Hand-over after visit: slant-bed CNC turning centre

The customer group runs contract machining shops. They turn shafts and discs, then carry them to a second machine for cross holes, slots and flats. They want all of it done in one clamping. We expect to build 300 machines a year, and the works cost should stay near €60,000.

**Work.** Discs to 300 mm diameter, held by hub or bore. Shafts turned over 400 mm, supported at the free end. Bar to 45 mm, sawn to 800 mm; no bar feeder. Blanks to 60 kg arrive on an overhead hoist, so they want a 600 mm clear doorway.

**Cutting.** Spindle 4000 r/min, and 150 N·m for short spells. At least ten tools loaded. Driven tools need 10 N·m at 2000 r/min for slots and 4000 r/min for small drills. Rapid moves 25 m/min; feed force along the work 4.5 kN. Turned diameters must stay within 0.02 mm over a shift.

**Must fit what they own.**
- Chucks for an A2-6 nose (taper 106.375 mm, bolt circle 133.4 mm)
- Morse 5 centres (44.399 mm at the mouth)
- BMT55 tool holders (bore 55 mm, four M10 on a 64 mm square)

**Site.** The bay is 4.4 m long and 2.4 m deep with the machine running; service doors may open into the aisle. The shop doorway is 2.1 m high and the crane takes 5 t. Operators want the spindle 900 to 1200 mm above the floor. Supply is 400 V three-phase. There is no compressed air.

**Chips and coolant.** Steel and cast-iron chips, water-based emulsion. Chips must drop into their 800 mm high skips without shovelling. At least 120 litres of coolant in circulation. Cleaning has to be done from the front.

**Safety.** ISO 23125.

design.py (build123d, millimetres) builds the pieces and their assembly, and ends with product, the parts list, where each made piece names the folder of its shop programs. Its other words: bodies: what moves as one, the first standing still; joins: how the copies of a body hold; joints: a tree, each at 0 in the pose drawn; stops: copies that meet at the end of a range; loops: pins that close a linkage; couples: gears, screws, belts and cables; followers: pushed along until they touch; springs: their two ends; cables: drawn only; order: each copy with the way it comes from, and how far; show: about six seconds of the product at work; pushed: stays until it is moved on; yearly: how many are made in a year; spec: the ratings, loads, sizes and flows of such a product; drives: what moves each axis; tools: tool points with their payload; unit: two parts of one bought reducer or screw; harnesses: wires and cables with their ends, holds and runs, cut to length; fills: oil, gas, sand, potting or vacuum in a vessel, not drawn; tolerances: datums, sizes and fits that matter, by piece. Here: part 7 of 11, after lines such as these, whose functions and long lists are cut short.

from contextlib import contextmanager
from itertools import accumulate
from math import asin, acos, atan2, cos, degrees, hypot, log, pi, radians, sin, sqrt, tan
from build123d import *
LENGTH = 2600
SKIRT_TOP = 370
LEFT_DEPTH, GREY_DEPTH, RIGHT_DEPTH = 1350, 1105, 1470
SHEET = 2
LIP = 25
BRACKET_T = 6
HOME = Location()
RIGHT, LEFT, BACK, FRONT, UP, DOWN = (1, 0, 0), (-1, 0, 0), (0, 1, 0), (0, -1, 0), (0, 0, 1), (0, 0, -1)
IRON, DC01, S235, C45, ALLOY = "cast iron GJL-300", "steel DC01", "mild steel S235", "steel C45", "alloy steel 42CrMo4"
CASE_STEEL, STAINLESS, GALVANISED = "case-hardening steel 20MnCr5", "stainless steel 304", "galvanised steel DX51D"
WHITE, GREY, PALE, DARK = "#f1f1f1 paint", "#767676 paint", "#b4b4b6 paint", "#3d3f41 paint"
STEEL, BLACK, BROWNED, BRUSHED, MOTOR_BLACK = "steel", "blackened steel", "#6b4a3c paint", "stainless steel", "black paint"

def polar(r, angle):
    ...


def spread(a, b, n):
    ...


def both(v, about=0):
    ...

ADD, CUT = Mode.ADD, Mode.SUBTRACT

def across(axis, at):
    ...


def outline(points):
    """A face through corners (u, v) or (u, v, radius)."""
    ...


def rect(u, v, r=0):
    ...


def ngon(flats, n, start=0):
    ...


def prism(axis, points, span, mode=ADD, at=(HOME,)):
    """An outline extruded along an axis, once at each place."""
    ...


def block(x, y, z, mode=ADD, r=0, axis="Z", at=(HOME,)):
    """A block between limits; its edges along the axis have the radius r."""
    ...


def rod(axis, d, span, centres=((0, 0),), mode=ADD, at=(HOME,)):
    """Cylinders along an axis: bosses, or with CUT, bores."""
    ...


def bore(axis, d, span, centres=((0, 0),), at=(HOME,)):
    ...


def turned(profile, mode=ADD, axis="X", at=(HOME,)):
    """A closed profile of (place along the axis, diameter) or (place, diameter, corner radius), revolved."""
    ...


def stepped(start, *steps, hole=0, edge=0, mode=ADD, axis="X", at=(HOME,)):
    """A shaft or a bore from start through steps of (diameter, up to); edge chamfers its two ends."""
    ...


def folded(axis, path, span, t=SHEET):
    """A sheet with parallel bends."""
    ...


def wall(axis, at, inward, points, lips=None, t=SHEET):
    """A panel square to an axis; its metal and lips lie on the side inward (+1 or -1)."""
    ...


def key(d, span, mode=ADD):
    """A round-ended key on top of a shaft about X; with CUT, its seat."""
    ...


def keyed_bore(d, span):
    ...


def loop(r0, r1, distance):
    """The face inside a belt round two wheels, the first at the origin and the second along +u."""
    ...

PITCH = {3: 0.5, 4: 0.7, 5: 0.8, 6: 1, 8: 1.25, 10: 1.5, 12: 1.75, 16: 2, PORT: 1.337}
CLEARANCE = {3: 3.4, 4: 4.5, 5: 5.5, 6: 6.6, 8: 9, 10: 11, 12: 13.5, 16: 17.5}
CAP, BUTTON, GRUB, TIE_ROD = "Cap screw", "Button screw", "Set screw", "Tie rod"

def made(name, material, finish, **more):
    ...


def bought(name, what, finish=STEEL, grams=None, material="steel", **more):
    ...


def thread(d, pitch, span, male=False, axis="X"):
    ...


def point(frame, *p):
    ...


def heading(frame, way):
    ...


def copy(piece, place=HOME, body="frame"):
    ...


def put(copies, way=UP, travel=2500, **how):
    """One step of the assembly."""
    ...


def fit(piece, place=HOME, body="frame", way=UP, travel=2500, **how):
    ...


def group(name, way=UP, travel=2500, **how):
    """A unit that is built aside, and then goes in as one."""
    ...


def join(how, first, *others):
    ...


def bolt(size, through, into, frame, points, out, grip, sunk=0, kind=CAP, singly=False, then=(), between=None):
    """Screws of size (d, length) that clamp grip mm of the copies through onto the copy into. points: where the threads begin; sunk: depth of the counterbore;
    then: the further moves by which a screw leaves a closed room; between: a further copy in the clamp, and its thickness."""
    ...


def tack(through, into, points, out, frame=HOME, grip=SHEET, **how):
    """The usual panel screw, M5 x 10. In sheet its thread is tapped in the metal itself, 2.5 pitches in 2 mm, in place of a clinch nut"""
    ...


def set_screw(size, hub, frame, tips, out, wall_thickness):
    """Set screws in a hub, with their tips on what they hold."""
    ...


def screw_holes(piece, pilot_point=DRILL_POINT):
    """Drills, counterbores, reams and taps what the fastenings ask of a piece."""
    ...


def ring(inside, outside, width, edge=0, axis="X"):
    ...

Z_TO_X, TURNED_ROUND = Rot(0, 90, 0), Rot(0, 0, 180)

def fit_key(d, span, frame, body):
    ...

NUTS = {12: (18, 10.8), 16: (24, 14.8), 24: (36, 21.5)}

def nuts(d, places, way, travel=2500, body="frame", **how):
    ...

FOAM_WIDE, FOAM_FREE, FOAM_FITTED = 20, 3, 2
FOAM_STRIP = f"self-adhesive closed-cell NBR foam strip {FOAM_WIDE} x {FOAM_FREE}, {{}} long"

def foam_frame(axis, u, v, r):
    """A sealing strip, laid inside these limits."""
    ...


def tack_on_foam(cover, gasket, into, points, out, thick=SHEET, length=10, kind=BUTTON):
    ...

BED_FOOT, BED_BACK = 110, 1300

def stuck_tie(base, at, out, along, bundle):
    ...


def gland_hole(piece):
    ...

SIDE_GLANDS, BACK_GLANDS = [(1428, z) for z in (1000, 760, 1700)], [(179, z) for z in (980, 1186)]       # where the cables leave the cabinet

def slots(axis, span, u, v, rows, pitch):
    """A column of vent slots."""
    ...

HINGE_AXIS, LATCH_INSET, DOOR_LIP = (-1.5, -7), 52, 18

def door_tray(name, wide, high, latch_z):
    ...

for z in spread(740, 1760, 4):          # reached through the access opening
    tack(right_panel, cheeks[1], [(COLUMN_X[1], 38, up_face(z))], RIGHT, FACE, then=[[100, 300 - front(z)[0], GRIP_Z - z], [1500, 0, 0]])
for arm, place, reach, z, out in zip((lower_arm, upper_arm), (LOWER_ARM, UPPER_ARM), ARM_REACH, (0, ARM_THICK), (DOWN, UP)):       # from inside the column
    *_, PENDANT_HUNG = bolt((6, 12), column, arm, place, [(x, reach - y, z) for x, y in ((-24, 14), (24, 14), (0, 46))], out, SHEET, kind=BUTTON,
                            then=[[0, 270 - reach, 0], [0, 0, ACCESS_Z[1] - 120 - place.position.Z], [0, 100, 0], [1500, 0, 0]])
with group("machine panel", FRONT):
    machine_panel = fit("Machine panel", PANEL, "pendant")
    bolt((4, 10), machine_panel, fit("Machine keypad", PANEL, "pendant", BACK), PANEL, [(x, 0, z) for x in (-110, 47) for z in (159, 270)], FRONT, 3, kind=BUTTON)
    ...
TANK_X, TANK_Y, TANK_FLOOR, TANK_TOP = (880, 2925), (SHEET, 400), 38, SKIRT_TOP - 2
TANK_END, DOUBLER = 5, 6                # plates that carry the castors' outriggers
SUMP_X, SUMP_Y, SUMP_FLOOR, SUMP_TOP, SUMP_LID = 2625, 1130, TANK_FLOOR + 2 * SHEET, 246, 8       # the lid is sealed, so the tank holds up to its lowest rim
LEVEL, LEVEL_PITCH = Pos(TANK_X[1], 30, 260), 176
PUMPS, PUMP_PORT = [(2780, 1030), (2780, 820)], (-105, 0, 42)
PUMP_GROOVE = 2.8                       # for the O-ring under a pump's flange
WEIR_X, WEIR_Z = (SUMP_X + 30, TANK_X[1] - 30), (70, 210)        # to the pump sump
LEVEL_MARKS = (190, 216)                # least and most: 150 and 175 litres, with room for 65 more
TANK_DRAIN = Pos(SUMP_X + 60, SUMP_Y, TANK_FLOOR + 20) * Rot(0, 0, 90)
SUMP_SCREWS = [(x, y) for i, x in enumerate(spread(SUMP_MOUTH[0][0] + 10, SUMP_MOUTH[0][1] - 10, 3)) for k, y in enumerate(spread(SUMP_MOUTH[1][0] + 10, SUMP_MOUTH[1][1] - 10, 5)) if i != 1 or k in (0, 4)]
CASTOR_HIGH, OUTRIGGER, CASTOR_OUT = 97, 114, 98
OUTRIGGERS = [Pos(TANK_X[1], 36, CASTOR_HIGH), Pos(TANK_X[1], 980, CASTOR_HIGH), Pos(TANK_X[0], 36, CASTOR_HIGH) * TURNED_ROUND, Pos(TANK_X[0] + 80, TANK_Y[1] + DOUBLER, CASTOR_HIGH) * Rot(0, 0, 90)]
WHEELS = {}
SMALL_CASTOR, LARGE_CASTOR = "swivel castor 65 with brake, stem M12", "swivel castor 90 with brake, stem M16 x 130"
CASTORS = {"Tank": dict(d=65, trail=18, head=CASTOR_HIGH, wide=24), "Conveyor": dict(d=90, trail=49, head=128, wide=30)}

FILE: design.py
def castor_fork(kind, stem, length, pedal_z):
    """Zero on the floor under the stem; the wheel trails toward +x."""
    c = CASTORS[kind]
    r, half = c["d"] / 2, c["wide"] / 2
    with BuildPart() as part:
        stepped(c["head"] - 20, (50, c["head"] - 6), (30, c["head"]), (stem, c["head"] + length), edge=1, axis="Z")
        prism("Y", [(-22, c["head"] - 18), (c["trail"] - 10, r - 10, 6), (c["trail"] + 12, r - 6, 6), (c["trail"] + 12, pedal_z + 4), (22, c["head"] - 18)], (half + 1, half + 4), at=[HOME, Pos(0, -2 * half - 5, 0)])
        rod("Y", 10, both(half + 7), [(c["trail"], r)])
        block((c["trail"] + 4, c["trail"] + r + 8), (half + 1, half + 4), (pedal_z - 4, pedal_z + 3), at=[HOME, Pos(0, -2 * half - 5, 0)])
        block((c["trail"] + r + 2 - 24 * (pedal_z > c["d"]), c["trail"] + r + 18 - 10 * (pedal_z > c["d"])), both(half + 4), (pedal_z, pedal_z + 3))
    return part.part


def castor_wheel(kind):
    d, half = CASTORS[kind]["d"], CASTORS[kind]["wide"] / 2
    side = [(half + 0.9, 10.1), (half + 0.9, 22), (half - 5, 26), (half - 5, d - 24), (half, d - 20), (half, d - 6), (half - 4, d)]
    with BuildPart() as part:
        turned(side + [(-x, v) for x, v in side[::-1]], at=[Rot(0, 0, 90)])
    return part.part


@bought("Tank castor", SMALL_CASTOR, GREY, threads=[thread(12, 1.75, (CASTOR_HIGH, CASTOR_HIGH + 22), True, "Z")])
def make_tank_castor():
    return castor_fork("Tank", 12, 22, 36)


@bought("Tank wheel", SMALL_CASTOR, "#8c8c8c plastic", material="PA6")
def make_tank_wheel():
    return castor_wheel("Tank")


@bought("Conveyor castor", LARGE_CASTOR, GREY, threads=[thread(16, 2, (128, 258), True, "Z")])
def make_conveyor_castor():
    return castor_fork("Conveyor", 16, 130, 100)


@bought("Conveyor wheel", LARGE_CASTOR, "#8c8c8c plastic", material="PA6")
def make_conveyor_wheel():
    return castor_wheel("Conveyor")


def fit_castor(kind, place):
    body = f"wheel {len(WHEELS) + 1}"
    WHEELS[body] = place * Pos(CASTORS[kind]["trail"], 0, CASTORS[kind]["d"] / 2)
    put([copy(f"{kind} castor", place), copy(f"{kind} wheel", WHEELS[body], body)], DOWN)


def pump(name, motor_d, high):
    with BuildPart() as part:
        stepped(-195, (112, -130), (60, 0), (165, 12), (95, 75), (motor_d, high - 45), (motor_d + 8, high), edge=5, axis="Z")
        block(both(40), (-motor_d / 2 - 35, 0), (high - 150, high - 70), r=6, axis="Y")
        rod("X", 36, (-85, 0), [PUMP_PORT[1:]])
        prism("X", ngon(27, 6), (-94, -85), at=[Pos(0, 0, PUMP_PORT[2])])       # union G1/2
        rod("X", 18, (PUMP_PORT[0], -94), [PUMP_PORT[1:]])
        turned(rect((0, PUMP_GROOVE), (119, 128.6)), CUT, "Z")
        screw_holes(name)
    return part.part


@bought("Coolant pump", "multistage immersion coolant pump 400 V 750 W, 50 l/min at 4 bar", "#5c5d60 paint", 15000)
def make_coolant_pump():
    return pump("Coolant pump", 140, 355)


@bought("Flushing pump", "immersion coolant pump 400 V 250 W, 80 l/min at 0.5 bar", "#5c5d60 paint", 8000)
def make_flushing_pump():
    return pump("Flushing pump", 110, 235)


@bought("Level gauge", "level sight gauge, 176 between two hollow bolts M12 with captive seals", GREY, material="aluminium",
        threads=[{"male": True, "d": 12, "pitch": PITCH[12], "from": [-18, 0, z], "to": [0, 0, z]} for z in both(LEVEL_PITCH / 2)])
def make_level_gauge():
    bolts = [(0, z) for z in both(LEVEL_PITCH / 2)]
    with BuildPart() as part:
        block((0, 14), both(13), both(LEVEL_PITCH / 2 + 12), r=12, axis="X")
        block((12, 14), both(5), both(LEVEL_PITCH / 2 - 14), CUT, 4, "X")
        for z in LEVEL_MARKS:
            block((13.5, 14), both(13), both(0.5, z - LEVEL.position.Z), CUT)
        rod("X", 12, (-18, 0), bolts)
        bore("X", 5, (-18, 7), bolts)
        bore("Z", 7, both(LEVEL_PITCH / 2 + 4), [(7, 0)])
    return part.part


# ================================================================ chip conveyor
# Its frame: the machine's, with y = 0 in the middle of the belt.
CONVEYOR = Pos(0, 190, 0)
CASING_HALF, CASING_T, INCLINE = 150, 3, 60
CASING_X, CASING_Z = (900, 3795), (70, 300)
HEAD_TOP, THROAT_Z, CHUTE_Z, CHUTE_X = 1248, 1003, 942, 3372
KNEE_Z = 972                            # from here a flat of half the incline's slope leads to the throat
LID_Z = (CASING_Z[1] + 12, 1074)         # it begins inside the enclosure's outline, under the tank's rim
BELT_PITCH, BELT_TEETH, BELT_BEND, BELT_Z = 31.75, 11, 250, (175, 1125)
BELT_ROLLER, TOOTH_RISE = 19, 0.35      # a sprocket's teeth stand this share of a roller over the pitch circle
BELT_PHASE = 90 + 180 / BELT_TEETH      # the keyway lies under a tooth's middle, so that a pair keyed hub to hub has its teeth in line
BELT_R = round(BELT_PITCH / 2 / sin(pi / BELT_TEETH), 2)
TRACK_PLUG, TRACK_PLUGS, TRACK_MIDDLE = 4, (570, 720), -BELT_R - 12.2       # holes through which the lower track is sighted and plug-welded
BAFFLE_X, BAFFLE_EDGE, BAFFLE_SCREW_Z = (CASING_X[0] + 4, 2535), (100, 261), 278       # it overlaps the belt's wings
TAIL_BEARING, TAIL_JOURNAL, TAIL_BORE = 25, 20, 25.2        # acetal swells in the coolant
SLIP_TORQUE = 70                        # N m; the loaded belt takes about 25
SHAFT_X = (1020, 3550)
TAIL_SHAFT, HEAD_SHAFT = (CONVEYOR * Pos(x, 0, z) * Rot(0, 0, 90) for x, z in zip(SHAFT_X, BELT_Z))
CHAIN_Y, CHAIN_TEETH, CHAIN_LINKS = -222, 21, 66        # chain 08B
CHAIN_CENTRES = 12.7 * (CHAIN_LINKS - CHAIN_TEETH) / 2
CHAIN_R = 12.7 / 2 / sin(pi / CHAIN_TEETH)
GEARMOTOR = HEAD_SHAFT * Pos(0, 0, CHAIN_CENTRES)
SPACER, GEARMOTOR_PLATE, GEARMOTOR_FOOT = 40, 8, -85    # shims under the spacers take up the chain
STOOL_TOP = GEARMOTOR.position.Z + GEARMOTOR_FOOT - GEARMOTOR_PLATE - SPACER
FLANGE_PITCH, FLANGE_THICK = 99, 15     # UCFL 205 frame
TAKE_UP, TAKE_UP_X, NUT_PLATE = 20, 3406, 12
GUARD_X, GUARD_Z, GUARD_Y = (3412, 3682), (978, 1528), (-242, -CASING_HALF - SPACER)
LEG_X, BEAM_Z, BRACE_Z = 3190, (200, 290), (432, 488)
RUN = 1 / tan(radians(INCLINE))
BOSS_D, BOSS_HIGH = 56, 25              # takes the whole shank of a swivel hoist ring M16
PATCH_T, PATCH_HALF, PATCH_Z = 5, 37, (-64, 34)
LIFTING_POINTS = [(3080, 914, INCLINE), (1400, 266, 0)]     # to each side of the centre of mass


def incline_top(z):
    return 3143 - (HEAD_TOP - z) * RUN, z


def incline_under(z):
    return 2729 + (z - CASING_Z[0]) * RUN, z


THROAT = [incline_under(KNEE_Z), (incline_under(KNEE_Z)[0] + (THROAT_Z - KNEE_Z) / tan(radians(INCLINE / 2)), THROAT_Z), (CHUTE_X, THROAT_Z)]


def belt_line(rise, ends=SHAFT_X):
    """A line along the belt, so far above its middle, with its two bend radii; both runs take the hollow bend alike."""
    shift = -rise * tan(radians(INCLINE / 2))
    knees = [(incline_top(z)[0] + incline_under(z)[0]) / 2 + shift for z in BELT_Z]
    return [(ends[0], BELT_Z[0] + rise), (knees[0], BELT_Z[0] + rise, BELT_BEND - rise - 2 * BELT_R * (rise < 0)), (knees[1], BELT_Z[1] + rise, BELT_BEND + rise), (ends[1], BELT_Z[1] + rise)]


def belt_loop(r):
    ends = (SHAFT_X[0] - r, SHAFT_X[1] + r)
    return [p if len(p) > 2 else (*p, r) for p in belt_line(r, ends) + belt_line(-r, ends)[::-1]]


@made("Conveyor side", S235, GREY)
def make_conveyor_side():
    with BuildPart() as part:
        prism("Y", [(CASING_X[0], CASING_Z[0], 6), (*incline_under(CASING_Z[0]), 6), *[(*p, CASING_T) for p in THROAT], (CHUTE_X, CHUTE_Z), (CASING_X[1], CHUTE_Z),
                    (CASING_X[1], HEAD_TOP, 6), (*incline_top(HEAD_TOP), 6), incline_top(CASING_Z[1]), (CASING_X[0], CASING_Z[1])], (0, CASING_T))
        block(both(60), (0, CASING_T), (TANK_FLOOR + SHEET, CASING_Z[0]), at=[Pos(x, 0, 0) for x in (1150, 2600)])      # feet
        block(both(2), (0, CASING_T), both(28, BELT_Z[0]), CUT, 2, "Y", [Pos(x, 0, 0) for x in range(1200, 2500, 50)])    # the coolant leaves between the belt's runs
        for x, z in zip(SHAFT_X, BELT_Z):
            block((x - 14, x + 14 + TAKE_UP), (0, CASING_T), (z - 14, z + 200), CUT, 14, "Y")
            block((-6.75, 6.75 + TAKE_UP), (0, CASING_T), both(6.75), CUT, 6.75, "Y", [Pos(x + v, 0, z) for v in both(FLANGE_PITCH / 2)])
        bore("Y", TRACK_PLUG, (0, CASING_T), [(belt_line(TRACK_MIDDLE)[1][0] + (z - BELT_Z[0] - TRACK_MIDDLE) * RUN, z) for z in TRACK_PLUGS])
        screw_holes("Conveyor side")
    return part.part


@made("Conveyor pan", S235, GREY)
def make_conveyor_pan():
    with BuildPart() as part:
        folded("Y", [(CASING_X[0], CASING_Z[1]), (CASING_X[0], CASING_Z[0]), incline_under(CASING_Z[0]), *THROAT, (CHUTE_X, CHUTE_Z)], both(CASING_HALF - CASING_T), CASING_T)
    return part.part


@made("Discharge hood", S235, GREY)
def make_discharge_hood():
    with BuildPart() as part:
        folded("Y", [(CASING_X[1], CHUTE_Z), (CASING_X[1], HEAD_TOP), incline_top(HEAD_TOP), incline_top(LID_Z[1] - 10)], both(CASING_HALF - CASING_T), CASING_T)
    return part.part


LID = CONVEYOR * Pos(incline_top(LID_Z[0])[0], 0, LID_Z[0]) * Rot(0, -INCLINE, 0)
LID_LENGTH = round((LID_Z[1] - LID_Z[0]) / sin(radians(INCLINE)))


@made("Conveyor lid", DC01, GREY)
def make_conveyor_lid():
    half = CASING_HALF + SHEET
    with BuildPart() as part:
        folded("X", [(half, -20), (half, 4), (-half, 4), (-half, -20)], (0, LID_LENGTH))
        screw_holes("Conveyor lid")
    return part.part


@made("Tank cover", DC01, GREY)
def make_tank_cover():
    """Welded round the conveyor's lid, it closes the tank outside the right wall."""
    top, rear = TANK_TOP - 2, TANK_Y[1] - 6
    lid_x, lid_y = incline_top(top - SHEET)[0] - 4 / sin(radians(INCLINE)), CONVEYOR.position.Y + CASING_HALF + SHEET
    with BuildPart() as part:
        folded("X", [(rear, top - 20), (rear, top), (LIP + 3, top)], (LENGTH - 8, TANK_X[1] - TANK_END - 3))
        block((lid_x, TANK_X[1]), (0, lid_y), (top - SHEET, top), CUT)
    return part.part


def chain_track(rise, knee_only=False):
    path = belt_line(rise - 4, (SHAFT_X[0] + 80, SHAFT_X[1] - 80))
    x, z, r = path[1]
    path[1] = (x, z, r - 4)
    if knee_only:
        leg = r * tan(radians(INCLINE / 2)) + 80
        path = [(x - leg, z), path[1], (x + polar(leg, INCLINE)[0], z + polar(leg, INCLINE)[1])]
        path = [(path[0][0] - polar(25, 15)[0], z + polar(25, 15)[1]), *path, tuple(a + b for a, b in zip(path[2], polar(25, INCLINE + 15)))]       # both ends lead the chain in
    with BuildPart() as part:
        folded("Y", path, (0, 36), 4)
    return part.part


@made("Upper chain track", S235, GREY)
def make_upper_chain_track():
    return chain_track(BELT_R - 10.2)


@made("Lower chain track", S235, GREY)
def make_lower_chain_track():
    return chain_track(-BELT_R - 10.2)


@made("Chain hold-down", S235, GREY)
def make_chain_hold_down():
    """Keeps the chain on its track in the hollow bend"""
    return chain_track(BELT_R + 15.5, True)


@made("Chain baffle", DC01, GREY)
def make_chain_baffle():
    """Roofs the roller chain, and sheds the chips between the belt's wings."""
    inside = CASING_HALF - CASING_T
    with BuildPart() as part:
        folded("X", [(inside, BAFFLE_SCREW_Z - 10), (inside, CASING_Z[1] + 3), BAFFLE_EDGE], both((BAFFLE_X[1] - BAFFLE_X[0]) / 2))
        screw_holes("Chain baffle")
    return part.part


def slot_cover(thick):
    """Covers the slots of a shaft and of its bearing's screws over the whole take-up."""
    side = [(80, -36, 6), (80, 36, 6), (45, 50, 10), (45, 122, 6)]
    prism("X", side + [(-y, z, r) for y, z, r in side[::-1]], (0, thick))


@made("Slot cover", DC01, GREY)
def make_slot_cover():
    with BuildPart() as part:
        slot_cover(SHEET)
        bore("X", 28, (0, SHEET))
        screw_holes("Slot cover")
    return part.part


@made("Tail bearing", "acetal (POM)", "black plastic")
def make_tail_bearing():
    """A plain bearing with a blind bore: it runs under the coolant, which lubricates it."""
    with BuildPart() as part:
        slot_cover(TAIL_BEARING)
        bore("X", TAIL_BORE, (0, TAIL_JOURNAL + 0.5))
        screw_holes("Tail bearing")
    return part.part


@made("Patch plate", S235, GREY)
def make_patch_plate():
    """Spreads the pull of a lifting boss over the casing's side."""
    with BuildPart() as part:
        block(both(PATCH_HALF), (0, PATCH_T), PATCH_Z, r=4, axis="Y")
    return part.part


@made("Lifting boss", S235, PALE, threads=[thread(16, 2, (0, BOSS_HIGH), axis="Z")])
def make_lifting_boss():
    with BuildPart() as part:
        stepped(0, (BOSS_D, BOSS_HIGH), hole=16, edge=2, axis="Z")
    return part.part


@made("Take-up lug", S235, GREY)
def make_take_up_lug():
    with BuildPart() as part:
        block((0, 20), both(11), both(15))
        screw_holes("Take-up lug")
    return part.part


@made("Nut plate", S235, GREY)
def make_nut_plate():
    with BuildPart() as part:
        block(both(68), (0, NUT_PLATE), (-32, 18), r=4, axis="Y")
        block(both(14), (0, NUT_PLATE), (-14, 60), CUT, 14, "Y")
        screw_holes("Nut plate")
    return part.part


@bought("Conveyor belt", "hinged steel belt, pitch 31.75, 210 between side wings, with cleats and two roller chains", BLACK, 62000)
def make_conveyor_belt():
    with BuildPart() as part:
        for span, inner, outer in [((-105, 105), -1, 1), *[(sorted((s * a, s * b)), i, o) for s in (-1, 1) for a, b, i, o in ((105, 107, -1, 24), (107, 113.5, -10, 10), (113.5, 126.5, TOOTH_RISE * BELT_ROLLER, 10), (126.5, 133, -10, 10))]]:
            extrude(across("Y", span[0]) * (outline(belt_loop(BELT_R + outer)) - outline(belt_loop(BELT_R + inner))), span[1] - span[0], dir=BACK)
        hinges = [SHAFT_X[0] + 2 * BELT_PITCH * k for k in range(23)]
        rod("Y", 9, both(105), [(x, BELT_Z[0] + BELT_R) for x in hinges])
        block((30, 32), both(105), (0, 22), at=[Pos(x, 0, BELT_Z[0] + BELT_R) for x in hinges[::5]])
    return part.part


def sprocket_teeth(pitch_r, teeth, roller, span, phase=0):
    """A roller's seat lies at the angle phase from +y."""
    rod("X", 2 * (pitch_r + TOOTH_RISE * roller), span)
    prism("X", [(pitch_r - roller, 0, roller / 2), (pitch_r + roller, 1.15 * roller), (pitch_r + roller, -1.15 * roller)], span, CUT, [Rot(phase + k * 360 / teeth, 0, 0) for k in range(teeth)])


@made("Belt sprocket", C45, BLACK)
def make_belt_sprocket():
    with BuildPart() as part:
        sprocket_teeth(BELT_R, BELT_TEETH, BELT_ROLLER, both(6), BELT_PHASE)
        stepped(-32, (50, -13), (80, 13))                       # the link plates lie as chords, 88 across
        keyed_bore(25, (-32, 13))
        screw_holes("Belt sprocket")
    return part.part


@made("Chain sprocket", C45, BLACK)
def make_chain_sprocket():
    with BuildPart() as part:
        sprocket_teeth(CHAIN_R, CHAIN_TEETH, 8.6, both(3.6))
        stepped(-7, (2 * CHAIN_R - 12, 7), (50, 24))
        keyed_bore(25, (-7, 24))
        screw_holes("Chain sprocket")
    return part.part


@bought("Torque limiter", f"friction torque limiter 70 with plate sprocket 08B, {CHAIN_TEETH} teeth, keyed bore 25, set to {SLIP_TORQUE} N m", BLACK)
def make_torque_limiter():
    with BuildPart() as part:
        sprocket_teeth(CHAIN_R, CHAIN_TEETH, 8.6, both(3.6))
        stepped(-9, (70, -7), (2 * CHAIN_R - 12, 7), (64, 11), (50, 24))
        keyed_bore(25, (-9, 24))
        screw_holes("Torque limiter")
    return part.part


SPROCKET_KEYS, CHAIN_KEY = [(-127, -95), (95, 127)], (CHAIN_Y - 6, CHAIN_Y + 26)


def conveyor_shaft(start, end, keys):
    with BuildPart() as part:
        stepped(start, (25, end), edge=1)
        for span in keys:
            key(25, span, CUT)
    return part.part


@made("Head shaft", C45, STEEL)
def make_head_shaft():
    return conveyor_shaft(CHAIN_Y - 9, CASING_HALF + 38, [*SPROCKET_KEYS, CHAIN_KEY])


@made("Tail shaft", C45, STEEL)
def make_tail_shaft():
    return conveyor_shaft(*both(CASING_HALF + TAIL_JOURNAL), SPROCKET_KEYS)


FLANGE_UNIT = "sealed flange bearing unit UCFL 205"


@bought("Flange bearing housing", FLANGE_UNIT, DARK, material="cast iron")
def make_flange_bearing_housing():
    with BuildPart() as part:
        prism("X", [(-84, 0, 13), (0, -38, 34), (84, 0, 13), (0, 38, 34)], (0, FLANGE_THICK))
        rod("X", 66, (FLANGE_THICK, 27))
        stepped(0, (36.2, 8), (44.1, 24), (36.2, 27), mode=CUT)
        screw_holes("Flange bearing housing")
    return part.part


@bought("Flange bearing insert", FLANGE_UNIT)
def make_flange_bearing_insert():
    with BuildPart() as part:
        stepped(2, (36, 8.05), (44, 23.95), (36, 35), hole=25)
        screw_holes("Flange bearing insert")
    return part.part


@bought("Drive chain", f"roller chain 08B-1, {CHAIN_LINKS} links", BLACK)
def make_drive_chain():
    course = lambda rise: loop(CHAIN_R + rise, CHAIN_R + rise, CHAIN_CENTRES)
    with BuildPart() as part:
        extrude(across("X", -7) * (course(6) - course(-6)), 14, dir=RIGHT)
        extrude(across("X", -3.9) * course(4), 7.8, dir=RIGHT, mode=CUT)
    return part.part


CONVEYOR_MOTOR = "helical gear motor 400 V 200 W, 150:1, 9.3 r/min, foot mounted"


@bought("Conveyor motor case", CONVEYOR_MOTOR, GREY, 13000)
def make_conveyor_motor_case():
    with BuildPart() as part:
        stepped(-184, (80, -170), (140, -60), (112, 60), (118, 105), edge=8)
        block((-170, -45), both(85), (GEARMOTOR_FOOT, GEARMOTOR_FOOT + 12), r=6)
        block((-160, -55), both(45), (GEARMOTOR_FOOT + 5, -40))
        block((-40, 45), (40, 110), both(36), r=6, axis="Y")
        bore("X", 25.1, (-184, -110))
        screw_holes("Conveyor motor case")
    return part.part


@bought("Conveyor motor shaft", CONVEYOR_MOTOR)
def make_conveyor_motor_shaft():
    with BuildPart() as part:
        stepped(CHAIN_Y - 9, (25, -110.1), edge=1)
        key(25, CHAIN_KEY)
    return part.part


@made("Motor stool", S235, GREY)
def make_motor_stool():
    with BuildPart() as part:
        folded("Y", [(118, HEAD_TOP), (118, STOOL_TOP), (-118, STOOL_TOP), (-118, HEAD_TOP)], both(CASING_HALF - 4), BRACKET_T)
        screw_holes("Motor stool")
    return part.part


@made("Gearmotor plate", S235, GREY)
def make_gearmotor_plate():
    with BuildPart() as part:
        block(both(112), (-180, 10), (0, GEARMOTOR_PLATE), r=8)
        screw_holes("Gearmotor plate")
    return part.part


@made("Spacer", "free-cutting steel 11SMnPb30", "zinc steel")
def make_spacer():
    return ring(6.6, 16, SPACER, 0.5, "Z")


@made("Guard back", DC01, GREY)
def make_guard_back():
    with BuildPart() as part:
        wall("Y", GUARD_Y[1], -1, rect((GUARD_X[0] + SHEET, GUARD_X[1] - SHEET), (GUARD_Z[0] + SHEET, GUARD_Z[1] - SHEET)), {0: LIP, 2: LIP})
        bore("Y", 40, (GUARD_Y[1] - SHEET, GUARD_Y[1]), [(SHAFT_X[1], BELT_Z[1] + CHAIN_CENTRES)])
        block((SHAFT_X[1] - 16, SHAFT_X[1] + 16 + TAKE_UP), (GUARD_Y[1] - SHEET, GUARD_Y[1]), both(16, BELT_Z[1]), CUT, 16, "Y")
        screw_holes("Guard back")
    return part.part


@made("Chain guard", DC01, GREY)
def make_chain_guard():
    with BuildPart() as part:
        wall("Y", GUARD_Y[0], 1, rect(GUARD_X, GUARD_Z), dict.fromkeys(range(4), GUARD_Y[1] - GUARD_Y[0]))
        screw_holes("Chain guard")
    return part.part


def box_tube(axis, u, v, span):
    prism(axis, rect(u, v, 6), span)
    prism(axis, rect((u[0] + 3, u[1] - 3), (v[0] + 3, v[1] - 3), 3), span, CUT)


def trim_to_incline():
    prism("Y", [incline_under(0), incline_under(1200), (0, 1200), (0, 0)], both(60), CUT, [Pos(-LEG_X, 0, 0)])


@made("Leg post", S235, GREY)
def make_leg_post():
    with BuildPart() as part:
        box_tube("Z", both(25), both(40), (BEAM_Z[1], 1000))
        trim_to_incline()
    return part.part


@made("Leg brace", S235, GREY)
def make_leg_brace():
    with BuildPart() as part:
        box_tube("X", both(25), (BRACE_Z[0] + 3, BRACE_Z[1] - 3), (-300, -25))
        trim_to_incline()
    return part.part


@made("Leg beam", S235, GREY)
def make_leg_beam():
    with BuildPart() as part:
        box_tube("Y", both(25), BEAM_Z, both(158))
        bore("Z", 16.5, (BEAM_Z[0], BEAM_Z[0] + 3), [(0, y) for y in both(132)])
    return part.part


def fit_sprocket(piece, shaft, span, place, body, way, hub_x):
    if span:
        fit_key(25, span, shaft, body)
    set_screw((8, 12), fit(piece, shaft * place, body, way), shaft * place, [(hub_x, 12.5, 0)], BACK, 12.5)


def fit_spacers(frame, points, out):
    put([copy("Spacer", frame * Plane(p, z_dir=out).location) for p in points], heading(frame, out))

def build_conveyor():
    inside = CASING_HALF - CASING_T
    pan = fit("Conveyor pan", CONVEYOR)
    sides, nut_plates = [], []
    for way, y, track_y, plate_y, patch_y in ((FRONT, -CASING_HALF, -inside, -inside, -CASING_HALF - PATCH_T), (BACK, inside, inside - 36, inside - NUT_PLATE, CASING_HALF)):
        with group(f"conveyor side {len(sides) + 1}", way):
            sides.append(fit("Conveyor side", CONVEYOR * Pos(0, y, 0)))
            nut_plates.append({body: fit("Nut plate", CONVEYOR * Pos(x, plate_y, z), way=[-v for v in way]) for body, x, z in zip(("tail shaft", "head shaft"), SHAFT_X, BELT_Z)})
            join("weld", sides[-1], *(fit(f"{run} chain track", CONVEYOR * Pos(0, track_y, 0), way=[-v for v in way]) for run in ("Upper", "Lower")),
                 *(fit("Chain hold-down", CONVEYOR * Pos(drop * tan(radians(INCLINE / 2)), track_y, -drop), way=[-v for v in way]) for drop in (0, 2 * BELT_R)))
            for x, z, angle in LIFTING_POINTS:
                patch = fit("Patch plate", CONVEYOR * Pos(x, patch_y, z) * Rot(0, -angle, 0), way=way)
                join("weld", patch, sides[-1], fit("Lifting boss", CONVEYOR * Plane((x, way[1] * (CASING_HALF + PATCH_T), z), z_dir=way).location, way=way))
    join("weld", pan, *sides)
    with group("conveyor leg", RIGHT):
        at_leg = CONVEYOR * Pos(LEG_X, 0, 0)
        post, brace = fit("Leg post", at_leg), fit("Leg brace", at_leg, way=LEFT)
        join("weld", post, brace, fit("Leg beam", at_leg, way=DOWN))
    join("weld", pan, post, brace)
    shafts = (("Head shaft", HEAD_SHAFT, "head shaft"), ("Tail shaft", TAIL_SHAFT, "tail shaft"))
    for piece, place, body in shafts:
        with group(body):
            fit(piece, place, body)
            fit_sprocket("Belt sprocket", place, SPROCKET_KEYS[0], Pos(-120, 0, 0) * TURNED_ROUND, body, FRONT, -23)
            fit_sprocket("Belt sprocket", place, SPROCKET_KEYS[1], Pos(120, 0, 0), body, BACK, -23)
    hood = fit("Discharge hood", CONVEYOR)
    at_stool = CONVEYOR * Pos(SHAFT_X[1], 0, 0)
    stool = fit("Motor stool", at_stool)
    join("weld", hood, stool, *sides)
    flange_screws = [(-CASING_T, y, 0) for y in both(FLANGE_PITCH / 2)]
    for plates, turn in zip(nut_plates, (TURNED_ROUND, HOME)):
        at_tail, at_head = (place * turn * Pos(CASING_HALF, 0, 0) for place in (TAIL_SHAFT, HEAD_SHAFT))
        out, at_unit = heading(at_head, RIGHT), at_head * Pos(SHEET, 0, 0)
        bolt((12, 30), fit("Tail bearing", at_tail, way=out), plates["tail shaft"], at_tail, flange_screws, RIGHT, FLANGE_THICK + CASING_T, TAIL_BEARING - FLANGE_THICK)
        cover = fit("Slot cover", at_head, way=out)
        unit, insert = put([copy("Flange bearing housing", at_unit), copy("Flange bearing insert", at_unit, "head shaft")], out)
        bolt((12, 30), unit, plates["head shaft"], at_head, flange_screws, RIGHT, FLANGE_THICK + SHEET + CASING_T, between=(cover, SHEET + CASING_T))
        set_screw((5, 5), insert, at_unit, [(30.5, 0, 12.5)], UP, 5.5)
    for side, y, out in zip(sides, both(CASING_HALF + 11), (FRONT, BACK)):
        at_lug = CONVEYOR * Pos(TAKE_UP_X, y, BELT_Z[1])
        lug = fit("Take-up lug", at_lug, way=out)
        join("weld", side, lug)
        nuts(12, [at_lug * Rot(0, -90, 0)], LEFT, 40)
        bolt((12, 110), [], lug, at_lug, [(0, 0, 0)], LEFT, 31.5)       # its tip pushes the head bearing
    fit("Conveyor belt", CONVEYOR, in_place="threaded")         # fed in open along its tracks, and closed with a hinge pin; drawn as one band
    for side, turn in zip(sides, (TURNED_ROUND, HOME)):
        at_baffle = CONVEYOR * Pos(sum(BAFFLE_X) / 2, 0, 0) * turn
        tack(side, fit("Chain baffle", at_baffle), [(x, CASING_HALF - CASING_T, BAFFLE_SCREW_Z) for x in spread(-600, 600, 3)], BACK, at_baffle, CASING_T)
    with group("conveyor lid", heading(LID, UP)):
        lid = fit("Conveyor lid", LID)
        join("weld", lid, fit("Tank cover", way=LEFT))
    for side, y, out in zip(sides, both(CASING_HALF), (FRONT, BACK)):
        tack(lid, side, [(x, y, -11) for x in spread(135, LID_LENGTH - 50, 3)], out, LID)
    for y, out in zip(both(132), (FRONT, BACK)):
        with group(f"conveyor castor {len(WHEELS) + 1}", DOWN):
            fit_castor("Conveyor", at_leg * Pos(0, y, 0))
            nuts(16, [at_leg * Pos(0, y, BEAM_Z[0] - NUTS[16][1])], UP)
        nuts(16, [at_leg * Pos(0, y, BEAM_Z[0] + 3)], UP, path=[[0, 0, 62], [v * 200 for v in out]])
    studs = [(x, y, STOOL_TOP) for x in both(98) for y in (-128, -10)]
    fit_spacers(at_stool, studs, UP)
    plate = fit("Gearmotor plate", at_stool * Pos(0, 0, STOOL_TOP + SPACER))
    bolt((6, 75), plate, stool, at_stool, studs, UP, SPACER + GEARMOTOR_PLATE)
    motor, _ = put([copy("Conveyor motor case", GEARMOTOR), copy("Conveyor motor shaft", GEARMOTOR, "conveyor rotor")])
    bolt((8, 20), motor, plate, GEARMOTOR, [(x, y, GEARMOTOR_FOOT) for x in (-155, -60) for y in both(75)], UP, 12, singly=True)
    studs = [(SHAFT_X[1] + x, -CASING_HALF, z) for x in both(105) for z in (1010, 1225)]
    fit_spacers(CONVEYOR, studs, FRONT)
    guard_back = fit("Guard back", CONVEYOR, way=FRONT)
    bolt((6, 45), guard_back, sides[0], CONVEYOR, studs, FRONT, SPACER + SHEET)
    fit_sprocket("Chain sprocket", HEAD_SHAFT, CHAIN_KEY, Pos(CHAIN_Y, 0, 0), "head shaft", FRONT, 16)
    fit_sprocket("Torque limiter", GEARMOTOR, None, Pos(CHAIN_Y, 0, 0), "conveyor rotor", FRONT, 16)
    fit("Drive chain", HEAD_SHAFT * Pos(CHAIN_Y, 0, 0) * Rot(90, 0, 0), in_place="wound")       # laid round the sprockets, and closed with its joining link
    guard = fit("Chain guard", CONVEYOR, way=FRONT)
    for z, out in ((GUARD_Z[0] + SHEET, DOWN), (GUARD_Z[1] - SHEET, UP)):
        tack(guard, guard_back, [(SHAFT_X[1] + x, GUARD_Y[1] - 15, z) for x in both(90)], out, CONVEYOR)
    return sides


with group("tank and conveyor", FRONT):
    tank = fit("Tank shell")
    ends = [fit("Tank left end", Pos(TANK_X[0], 0, 0), way=LEFT), fit("Tank right end", Pos(TANK_X[1] - TANK_END, 0, 0), way=RIGHT)]
    sump, sump_end, doubler, skirt = fit("Sump", way=BACK), fit("Sump end", way=LEFT, travel=100), fit("Tank doubler", way=BACK), fit("Skirt", way=FRONT)
    join("weld", tank, *ends, sump, sump_end, doubler, skirt)
    join("weld", sump, ends[1], sump_end, fit("Drain cock", TANK_DRAIN, way=BACK))
    join("weld", doubler, ends[0])
    join("weld", skirt, fit("Skirt return", way=LEFT))
    for place, host in zip(OUTRIGGERS, (ends[1], ends[1], ends[0], doubler)):
        join("weld", host, fit("Outrigger", place, way=DOWN))
    for place in OUTRIGGERS:
        fit_castor("Tank", place * Pos(CASTOR_OUT, 0, -CASTOR_HIGH))
        nuts(12, [place * Pos(CASTOR_OUT, 0, 4)], UP, 80)
    sump_rim, sump_gasket = (fit(piece, Pos(0, 0, SUMP_TOP)) for piece in ("Sump rim", "Sump gasket"))
    join("weld", sump_rim, tank, sump, sump_end, ends[1])
    join("glue", sump_rim, sump_gasket)
    sump_lid = fit("Sump lid", Pos(0, 0, SUMP_TOP + FOAM_FITTED))       # unscrews for cleaning
    tack_on_foam(sump_lid, sump_gasket, sump_rim, [(*p, SUMP_TOP) for p in SUMP_SCREWS], UP, SUMP_LID, 16, CAP)
    for piece, (x, y) in zip(("Coolant pump", "Flushing pump"), PUMPS):
        at_pump = Pos(x, y, SUMP_TOP + FOAM_FITTED + SUMP_LID)
        fit("Ring seal", at_pump * Pos(0, 0, PUMP_GROOVE / 2))
        bolt((8, 20), fit(piece, at_pump), sump_lid, at_pump, [(*polar(72, a), 0) for a in range(45, 360, 90)], UP, 12, singly=True)
    fit("Level gauge", LEVEL, path=[[20, 0, 0], [0, 0, 500]])
    nuts(12, [LEVEL * Pos(-TANK_END, 0, z) * Rot(0, -90, 0) for z in both(LEVEL_PITCH / 2)], LEFT, 20)
    with group("conveyor", path=[[0, 0, 40], [0, 22, 0], [0, 0, 2500]]):
        conveyor_sides = build_conveyor()
    join("rests", tank, *conveyor_sides)
    tack(tank, fit("Chip screen"), [(x, TANK_Y[1] - SHEET, TANK_TOP - 40) for x in WEIR_X], BACK)
CONVEYOR_HOLDS = {name: stuck_tie("Conveyor side-2", point(CONVEYOR, x, CASING_HALF, z), BACK, heading(Rot(0, -angle, 0), RIGHT), 9)
                  for name, x, z, angle in (("incline 1", 2860, 540, INCLINE), ("incline 2", 3140, 1025, INCLINE), ("hood", 3370, 1215, 35))}


# ================================================================ electrical cabinet (behind the machine
CABINET_X, CABINET_Y, CABINET_Z = (150, 1140), (LEFT_DEPTH + 8, 1742), (SKIRT_TOP - 4, 1766)
CABINET_MID = sum(CABINET_X) / 2
STILE, MULLION, RAIL_HIGH, DOOR_FOAM = 45, 60, 45, 4.5
CABINET_BRACKETS = [Pos(x, BED_BACK, CABINET_Z[0]) for x in (412, 800)]
CABINET_DOOR = ((CABINET_X[1] - CABINET_X[0] - MULLION) / 2 - STILE - 6, CABINET_Z[1] - CABINET_Z[0] - 2 * RAIL_HIGH - 6, 0)
CABINET_DOORS = [Pos(CABINET_X[1] - STILE - 3, CABINET_Y[1], sum(CABINET_Z) / 2) * TURNED_ROUND, Pos(CABINET_X[0] + STILE + 3, CABINET_Y[1], sum(CABINET_Z) / 2) * Rot(180, 0, 0)]
# The mounting plate's frame: x across, y out of the plate toward the doors, z up; zero in the middle of its lower edge.
PLATE = Pos(CABINET_MID, CABINET_Y[0] + SHEET + SPACER + 3, CABINET_Z[0] + 60)
PLATE_HALF, PLATE_HIGH, DIN_HALF = 440, 1280, 380
DIN_Z, DUCT_Z, DRIVE_Z = (130, 370, 620), (245, 495, 760), 1040
DUCT_HALF, DUCT_DEEP, FINGER, FINGER_PITCH = 30, 80, 12, 20
DUCTS = {z: f"Wiring duct-{k}" for k, z in enumerate(DUCT_Z, 1)}
BRANCHES = []                           # place, width and side of each bundle that leaves a duct
RISER_X, RISER_Z = -DIN_HALF - DUCT_HALF - 1.5, (DUCT_Z[0] + DUCT_Z[2]) / 2
BESIDE_RISER, ISOLATOR_EXITS = BACK_GLANDS[0][0] - CABINET_MID, (595, 680)      # where wires leave the riser's outer side
RISER = PLATE * Pos(RISER_X, 0, RISER_Z) * Rot(0, -90, 0)
FLOOR_GLAND, EARTH_BAR, EARTH_BAR_T = (299, 1421), PLATE * Pos(110, 0, 170), 12
# width, height, depth and poles of what stands on the rails; the left edges on each rail
RAIL_GEAR = {"Main breaker": (81, 90, 78, 3), "Distribution block": (54, 90, 60, 3), "Motor breaker": (45, 90, 85, 1), "Electronic breaker": (54, 90, 95, 6),
             "Safety relay": (45, 100, 118, 1), "Drive contactor": (55, 122, 125, 1), "Contactor": (45, 78, 95, 1), "Power supply": (86, 125, 130, 1),
             "Mains terminals": (48, 60, 55, 4), "Terminal strip": (248, 56, 50, 40)}
STARTER_X = spread(-235, -55, 5)        # the fifth breaker is for the 24 V supply and the main motor's fan
RAIL_ROWS = [[("Mains terminals", -370), ("Terminal strip", -310)],
             [("Drive contactor", -310), *[("Contactor", x) for x in STARTER_X[:4]], ("Power supply", -30)],
             [("Main breaker", -378), ("Distribution block", -293), *[("Motor breaker", x) for x in STARTER_X], ("Electronic breaker", -6), ("Safety relay", 52)]]
DRIVE_WIDE, DRIVE_DEEP = {"Supply module": 150, "Spindle drive": 150, "Servo drive": 90, "IO unit": 60}, 220

# The relay board stands between the I/O unit and the machine. Its frame: zero in the middle of its underside, y up, z toward the doors.
BOARD_SIZE, BOARD_RISE, BOARD_X, POLE = (280, 107.5, 1.6), 40, 240, 5.08
BOARD = PLATE * Plane((BOARD_X, BOARD_RISE, DIN_Z[2]), x_dir=LEFT, z_dir=BACK).location
VALVE_COILS = ("CHUCK_OPEN", "CHUCK_SHUT", "TAIL_ADVANCE", "TAIL_RETRACT", "TURRET_UNLOCK", "TURRET_LOCK", "BRAKE_ON", "BRAKE_OFF")
ROOF_LOADS = {"DOOR_UNLOCK": 0.35, "WORK_LAMP": 0.75, "RED": 0.17, "AMBER": 0.17, "GREEN": 0.17}
STARTERS = ("POWER_PACK", "COOLANT_PUMP", "FLUSHING_PUMP", "CONVEYOR")
AMPS = {**dict.fromkeys(VALVE_COILS, 1.25), **ROOF_LOADS, "LUBRICATOR": 1, **dict.fromkeys(STARTERS, 0.17)}


def with_returns(nets):
    return [pole for net in nets for pole in (net, "0V")]


# each terminal block: the place of its first pole, and its nets
BOARD_BLOCKS = {"J1": ((60.5, -46), ["+24V", "0V"]), "J3": ((52, 46), with_returns(VALVE_COILS)), "J5": ((-34, 46), with_returns(ROOF_LOADS)), "J6": ((-5, -46), with_returns(STARTERS)),
                "J4": ((123, 46), ["+24V_SENSE", "PEDAL", "+24V_SENSE", "0V", "CHUCK_IS_OPEN", "+24V_SENSE", "0V", "CHUCK_IS_SHUT", "+24V_SENSE", "OIL_LEVEL", "OIL_PRESSURE", "LUBRICATOR", "0V"])}
BOARD_HEADER = (-115, 40)
ISOLATOR = Pos(CABINET_X[0], 1640, 1150)
REACTOR_X, DRIVE_X = -330, {"Supply module-1": -150, "Spindle drive-1": 10, "Servo drive-1": 140, "Servo drive-2": 240, "IO unit-1": 360}


@made("Cabinet shell", DC01, WHITE)
def make_cabinet_shell():
    (left, right), (back, face) = CABINET_X, CABINET_Y
    with BuildPart() as part:
        folded("Z", [(left + STILE, face), (left, face), (left, back), (right, back), (right, face), (right - STILE, face)], (CABINET_Z[0] + SHEET, CABINET_Z[1] - SHEET))
        bore("X", 24, (left, left + SHEET), [(ISOLATOR.position.Y, ISOLATOR.position.Z)])
        bore("X", 130, (right - SHEET, right), [(1610, z) for z in (1130, 1530)])        # air of the heat exchanger
        bore("X", gland_hole("Cable gland"), (right - SHEET, right), SIDE_GLANDS)
        bore("Y", gland_hole("Cable gland"), (back, back + SHEET), BACK_GLANDS)
        screw_holes("Cabinet shell")
    return part.part


def cabinet_deck(name, z, inward):
    (left, right), (back, face) = CABINET_X, CABINET_Y
    with BuildPart() as part:
        wall("Z", z, inward, [(left, back, 4), (right, back, 4), (right, face, 4), (right - STILE + 3, face), (right - STILE + 3, face - 8), (right - STILE, face - 8), (right - STILE, face),
                              (left + STILE, face), (left + STILE, face - 8), (left + STILE - 3, face - 8), (left + STILE - 3, face), (left, face, 4)], {6: RAIL_HIGH})
        if inward < 0:
            block((left + 40, right - 40), (back + 36, face - 30), (z - SHEET, z), CUT, 5)
        else:
            bore("Z", gland_hole("Cable gland"), (z, z + SHEET), [FLOOR_GLAND])
        screw_holes(name)
    return part.part


@made("Cabinet floor", DC01, WHITE)
def make_cabinet_floor():
    return cabinet_deck("Cabinet floor", CABINET_Z[0], 1)


@made("Cabinet top frame", DC01, WHITE)
def make_cabinet_top_frame():
    return cabinet_deck("Cabinet top frame", CABINET_Z[1], -1)


@made("Cabinet lid", DC01, WHITE)
def make_cabinet_lid():
    with BuildPart() as part:
        block(CABINET_X, CABINET_Y, (0, SHEET), r=4)
        screw_holes("Cabinet lid")
    return part.part


@bought("Cabinet lid gasket", FOAM_STRIP.format(2600), "black rubber", material="foam")
def make_cabinet_lid_gasket():
    with BuildPart() as part:
        add(foam_frame("Z", *((low + 8, high - 8) for low, high in (CABINET_X, CABINET_Y)), 4))
        screw_holes("Cabinet lid gasket")
    return part.part


@made("Cabinet mullion", DC01, WHITE)
def make_cabinet_mullion():
    with BuildPart() as part:
        folded("Z", [(MULLION / 2, -DOOR_LIP - 2), (MULLION / 2, 0), (-MULLION / 2, 0), (-MULLION / 2, -DOOR_LIP - 2)], (CABINET_Z[0] + RAIL_HIGH, CABINET_Z[1] - RAIL_HIGH))
    return part.part


@made("Cabinet door", DC01, WHITE)
def make_cabinet_door():
    return door_tray("Cabinet door", *CABINET_DOOR)


@bought("Cabinet door gasket", "self-adhesive foam sealing strip 12 x 4.5, 3450 long", "black rubber", material="foam")
def make_cabinet_door_gasket():
    wide, high, _ = CABINET_DOOR
    with BuildPart() as part:
        block((-DOOR_FOAM, wide + DOOR_FOAM), (0, 12), both(high / 2 + DOOR_FOAM), r=DOOR_FOAM, axis="Y")
        block((0, wide), (0, 12), both(high / 2), CUT)
    return part.part


@made("Cabinet bracket", S235, DARK)
def make_cabinet_bracket():
    with BuildPart() as part:
        wall("X", 0, 1, [(0, 0), (0, -220), (50, -220), (410, -50), (410, 0)], {0: 65, 4: 65}, BRACKET_T)
        screw_holes("Cabinet bracket")
    return part.part


@made("Mounting plate", GALVANISED, "zinc steel")
def make_mounting_plate():
    with BuildPart() as part:
        block(both(PLATE_HALF), (-3, 0), (0, PLATE_HIGH), r=5, axis="Y")
        screw_holes("Mounting plate")
    return part.part


def drive_module(name):
    wide = DRIVE_WIDE[name]
    with BuildPart() as part:
        block(both(wide / 2), (0, 3), both(190))
        block(both(wide / 2), (3, DRIVE_DEEP), both(165), r=4)
        block((-wide / 2 + 10, wide / 2 - 10), (DRIVE_DEEP - 6, DRIVE_DEEP), (60, 150), CUT)
        screw_holes(name)
    return part.part


@bought("Supply module", "regenerative drive supply module 400 V 22 kW", "#d9c21e plastic", 6500, "PC-ABS")
def make_supply_module():
    return drive_module("Supply module")


@bought("Spindle drive", "spindle amplifier 400 V 15 kW with safe torque off", "#d9c21e plastic", 6500, "PC-ABS")
def make_spindle_drive():
    return drive_module("Spindle drive")


@bought("Servo drive", "two-axis servo amplifier 400 V, 2 x 40 A peak, with safe torque off", "#d9c21e plastic", 4200, "PC-ABS")
def make_servo_drive():
    return drive_module("Servo drive")


@bought("IO unit", "I/O unit of the CNC, 96 inputs, 64 outputs, 24 V 15 W", "#d9c21e plastic", 1800, "PC-ABS")
def make_io_unit():
    return drive_module("IO unit")


@bought("Line reactor", "three-phase line reactor 400 V 50 A", MOTOR_BLACK, 11000)
def make_line_reactor():
    with BuildPart() as part:
        block(both(80), (0, 3), both(100))
        block(both(80), (3, 75), both(75))
        block(both(23), (3, 100), both(48), r=10, at=[Pos(x, 0, 0) for x in (-54, 0, 54)])
        screw_holes("Line reactor")
    return part.part


@bought("DIN rail", "DIN rail 35 x 7.5, 760 long", "zinc steel")
def make_din_rail():
    side = [(0, 13.5), (6.5, 13.5), (6.5, 17.5), (7.5, 17.5), (7.5, 12.5), (1, 12.5)]
    with BuildPart() as part:
        prism("X", side + [(y, -z) for y, z in side[::-1]], both(DIN_HALF))
        screw_holes("DIN rail")
    return part.part


DUCT, DUCT_GREY = "slotted wiring duct 60 x 80, 760 long", "#8d9196 plastic"


@bought("Wiring duct", DUCT, DUCT_GREY, material="PVC")
def make_wiring_duct():
    """The fingers that stand in the way of a branch are broken out, alike in all four"""
    half, branches = DIN_HALF, [*BRANCHES, *((z - RISER_Z, 2 * DUCT_HALF + 20, -1) for z in DUCT_Z), *((z - RISER_Z, 32, 1) for z in (*ISOLATOR_EXITS, DUCT_Z[2]))]
    fingers = [FINGER_PITCH * (k + 0.5) - half for k in range(round(2 * half / FINGER_PITCH))]
    with BuildPart() as part:
        block(both(half), (0, DUCT_DEEP), both(DUCT_HALF))
        block(both(half), (2, DUCT_DEEP), both(DUCT_HALF - 2), CUT)
        block((FINGER / 2, FINGER_PITCH - FINGER / 2), (6, DUCT_DEEP), both(DUCT_HALF), CUT, at=[Pos(x, 0, 0) for x in fingers[:-1]])
        block(both(half), (DUCT_DEEP - 4.5, DUCT_DEEP - 2), both(0.7), CUT, at=[Pos(0, 0, z) for z in both(DUCT_HALF)])       # grooves for the cover
        broken = sorted({(x, side) for at, wide, side in branches for x in fingers if abs(x - at) < (wide + FINGER) / 2})
        block(both(FINGER_PITCH / 2), (6, DUCT_DEEP), both(2), CUT, at=[Pos(x, 0, side * DUCT_HALF) for x, side in broken])
        screw_holes("Wiring duct")
    return part.part


@bought("Duct cover", "snap-on cover for a wiring duct 60, 760 long", DUCT_GREY, material="PVC")
def make_duct_cover():
    span = both(DIN_HALF)
    with BuildPart() as part:
        block(span, (DUCT_DEEP - 4, DUCT_DEEP + 1.5), both(DUCT_HALF + 1.5), r=1, axis="X")
        block(span, (DUCT_DEEP - 2, DUCT_DEEP), both(DUCT_HALF), CUT)
        block(span, (DUCT_DEEP - 4, DUCT_DEEP - 2), both(DUCT_HALF - 0.6), CUT)
    return part.part


def rail_foot(span):
    block(span, (6.5, 7.5), both(17.5), CUT)                    # DIN rail 35
    block(span, (3, 6.5), both(16.9), CUT)                      # the catch that snaps over it


def rail_device(name):
    wide, high, deep, poles = RAIL_GEAR[name]
    with BuildPart() as part:
        block((0, wide), (3, deep - 18), both(high / 2))
        block((0, wide), (deep - 18, deep), both(min(22.5, high / 2 - 8)))
        rail_foot((0, wide))
        if poles > 1:
            block(both(0.3), (deep - 22, deep), both(high), CUT, at=[Pos(k * wide / poles, 0, 0) for k in range(1, poles)])
    return part.part


SWITCHGEAR = "#d8d8d4 plastic"


@bought("Main breaker", "circuit breaker, 3 poles, 400 V 50 A", SWITCHGEAR, 700, "PA6")
def make_main_breaker():
    return rail_device("Main breaker")


@bought("Distribution block", "distribution block, 3 poles, 400 V 80 A, each 2 x 16 and 5 x 6 mm2", DUCT_GREY, 250, "PA6")
def make_distribution_block():
    return rail_device("Distribution block")


@bought("Electronic breaker", "electronic circuit breaker 24 V, six channels of 1 to 10 A, with return terminals", SWITCHGEAR, 200, "PA6")
def make_electronic_breaker():
    return rail_device("Electronic breaker")


@bought("Motor breaker", "motor protection breaker, 400 V, adjustable to 4 A", SWITCHGEAR, 300, "PA6")
def make_motor_breaker():
    return rail_device("Motor breaker")


@bought("Contactor", "contactor, 3 poles, 400 V 9 A, coil 24 V", SWITCHGEAR, 350, "PA6")
def make_contactor():
    return rail_device("Contactor")


@bought("Drive contactor", "contactor, 3 poles, 400 V 50 A, coil 24 V, with mirror contact", SWITCHGEAR, 950, "PA6")
def make_drive_contactor():
    return rail_device("Drive contactor")


@bought("Power supply", "switched power supply 400 V to 24 V, 20 A", "aluminium", 1300, "aluminium")
def make_power_supply():
    return rail_device("Power supply")


@bought("Safety relay", "safety relay 24 V with two-channel inputs for emergency stop and two guard locks", "#e0c010 plastic", 300, "PA6")
def make_safety_relay():
    return rail_device("Safety relay")


@bought("Terminal strip", "row of 40 terminal blocks 4 mm2, 400 V 32 A; the protective ones clamp to the rail", DUCT_GREY, 450, "PA6")
def make_terminal_strip():
    return rail_device("Terminal strip")


@bought("Mains terminals", "row of 4 terminal blocks 16 mm2, 400 V 76 A; the protective one clamps to the rail", DUCT_GREY, 130, "PA6")
def make_mains_terminals():
    return rail_device("Mains terminals")


@bought("Board carrier", "snap-in carrier for circuit boards 107.5 x 280, with DIN rail feet", "green plastic", 260, "PVC")
def make_board_carrier():
    half, top = BOARD_SIZE[0] / 2, BOARD_RISE + BOARD_SIZE[2] + 0.1
    side = [(3, half + 2), (top + 2, half + 2), (top + 2, half + 0.4), (top, half - 0.6), (top, half + 0.1), (BOARD_RISE, half + 0.1), (BOARD_RISE, half - 2), (BOARD_RISE - 2, half), (10, half)]
    with BuildPart() as part:
        prism("Z", [(x, y) for y, x in side] + [(-x, y) for y, x in side[::-1]], both(BOARD_SIZE[1] / 2 - 12))
        block((-half, half - 50), (10, BOARD_RISE), both(1), at=[Pos(0, 0, z) for z in both(BOARD_SIZE[1] / 2 - 13)])      # ribs under the terminal blocks
        rail_foot(both(half + 2))
    return part.part


@made("Relay board", "FR4", "green plastic")
def make_relay_board():
    with BuildPart() as part:
        block(both(BOARD_SIZE[0] / 2), both(BOARD_SIZE[1] / 2), (0, BOARD_SIZE[2]))
    return part.part


@made("Earth bar", "copper", "copper")
def make_earth_bar():
    with BuildPart() as part:
        block(both(150), (0, EARTH_BAR_T), both(10))
        screw_holes("Earth bar")
    return part.part


MAIN_SWITCH = "lockable main isolator, 3 poles, 400 V 63 A, panel mounted"


@bought("Isolator", MAIN_SWITCH, "#e0c010 plastic", 380, "PA6")
def make_isolator():
    with BuildPart() as part:
        block((SHEET, 80), both(36), both(40), r=4, axis="X")
        rod("X", 23, (-1, SHEET))
        stepped(-1, (10.1, 20), (16.1, 26), mode=CUT)
        screw_holes("Isolator")
    return part.part


@bought("Isolator spindle", MAIN_SWITCH)
def make_isolator_spindle():
    with BuildPart() as part:
        stepped(-22, (10, 20.05), (16, 25.95))
    return part.part


@bought("Isolator handle", "red rotary handle for a main isolator, takes padlocks", "#c8201c plastic", material="PA6")
def make_isolator_handle():
    with BuildPart() as part:
        rod("X", 54, (-10, -1.1))
        block((-34, -10), both(10), both(32), r=8, axis="X")
        bore("X", 10, (-22, 0))
        screw_holes("Isolator handle")
    return part.part


COOLER_SCREWS = [(y, z) for y in both(85) for z in both(338)]


@bought("Heat exchanger", "air-to-air cabinet heat exchanger 45 W/K, two fans 24 V 40 W", WHITE, 9000, "aluminium")
def make_heat_exchanger():
    with BuildPart() as part:
        block((0, 2), both(110), both(350))
        block((2, 110), both(110), both(325), r=8)
        for z in (-290, 140):
            slots("X", (106, 110), both(80), z, 10, 16)
        bore("X", CLEARANCE[6], (0, 2), COOLER_SCREWS)          # wide, as they lie far apart
    return part.part
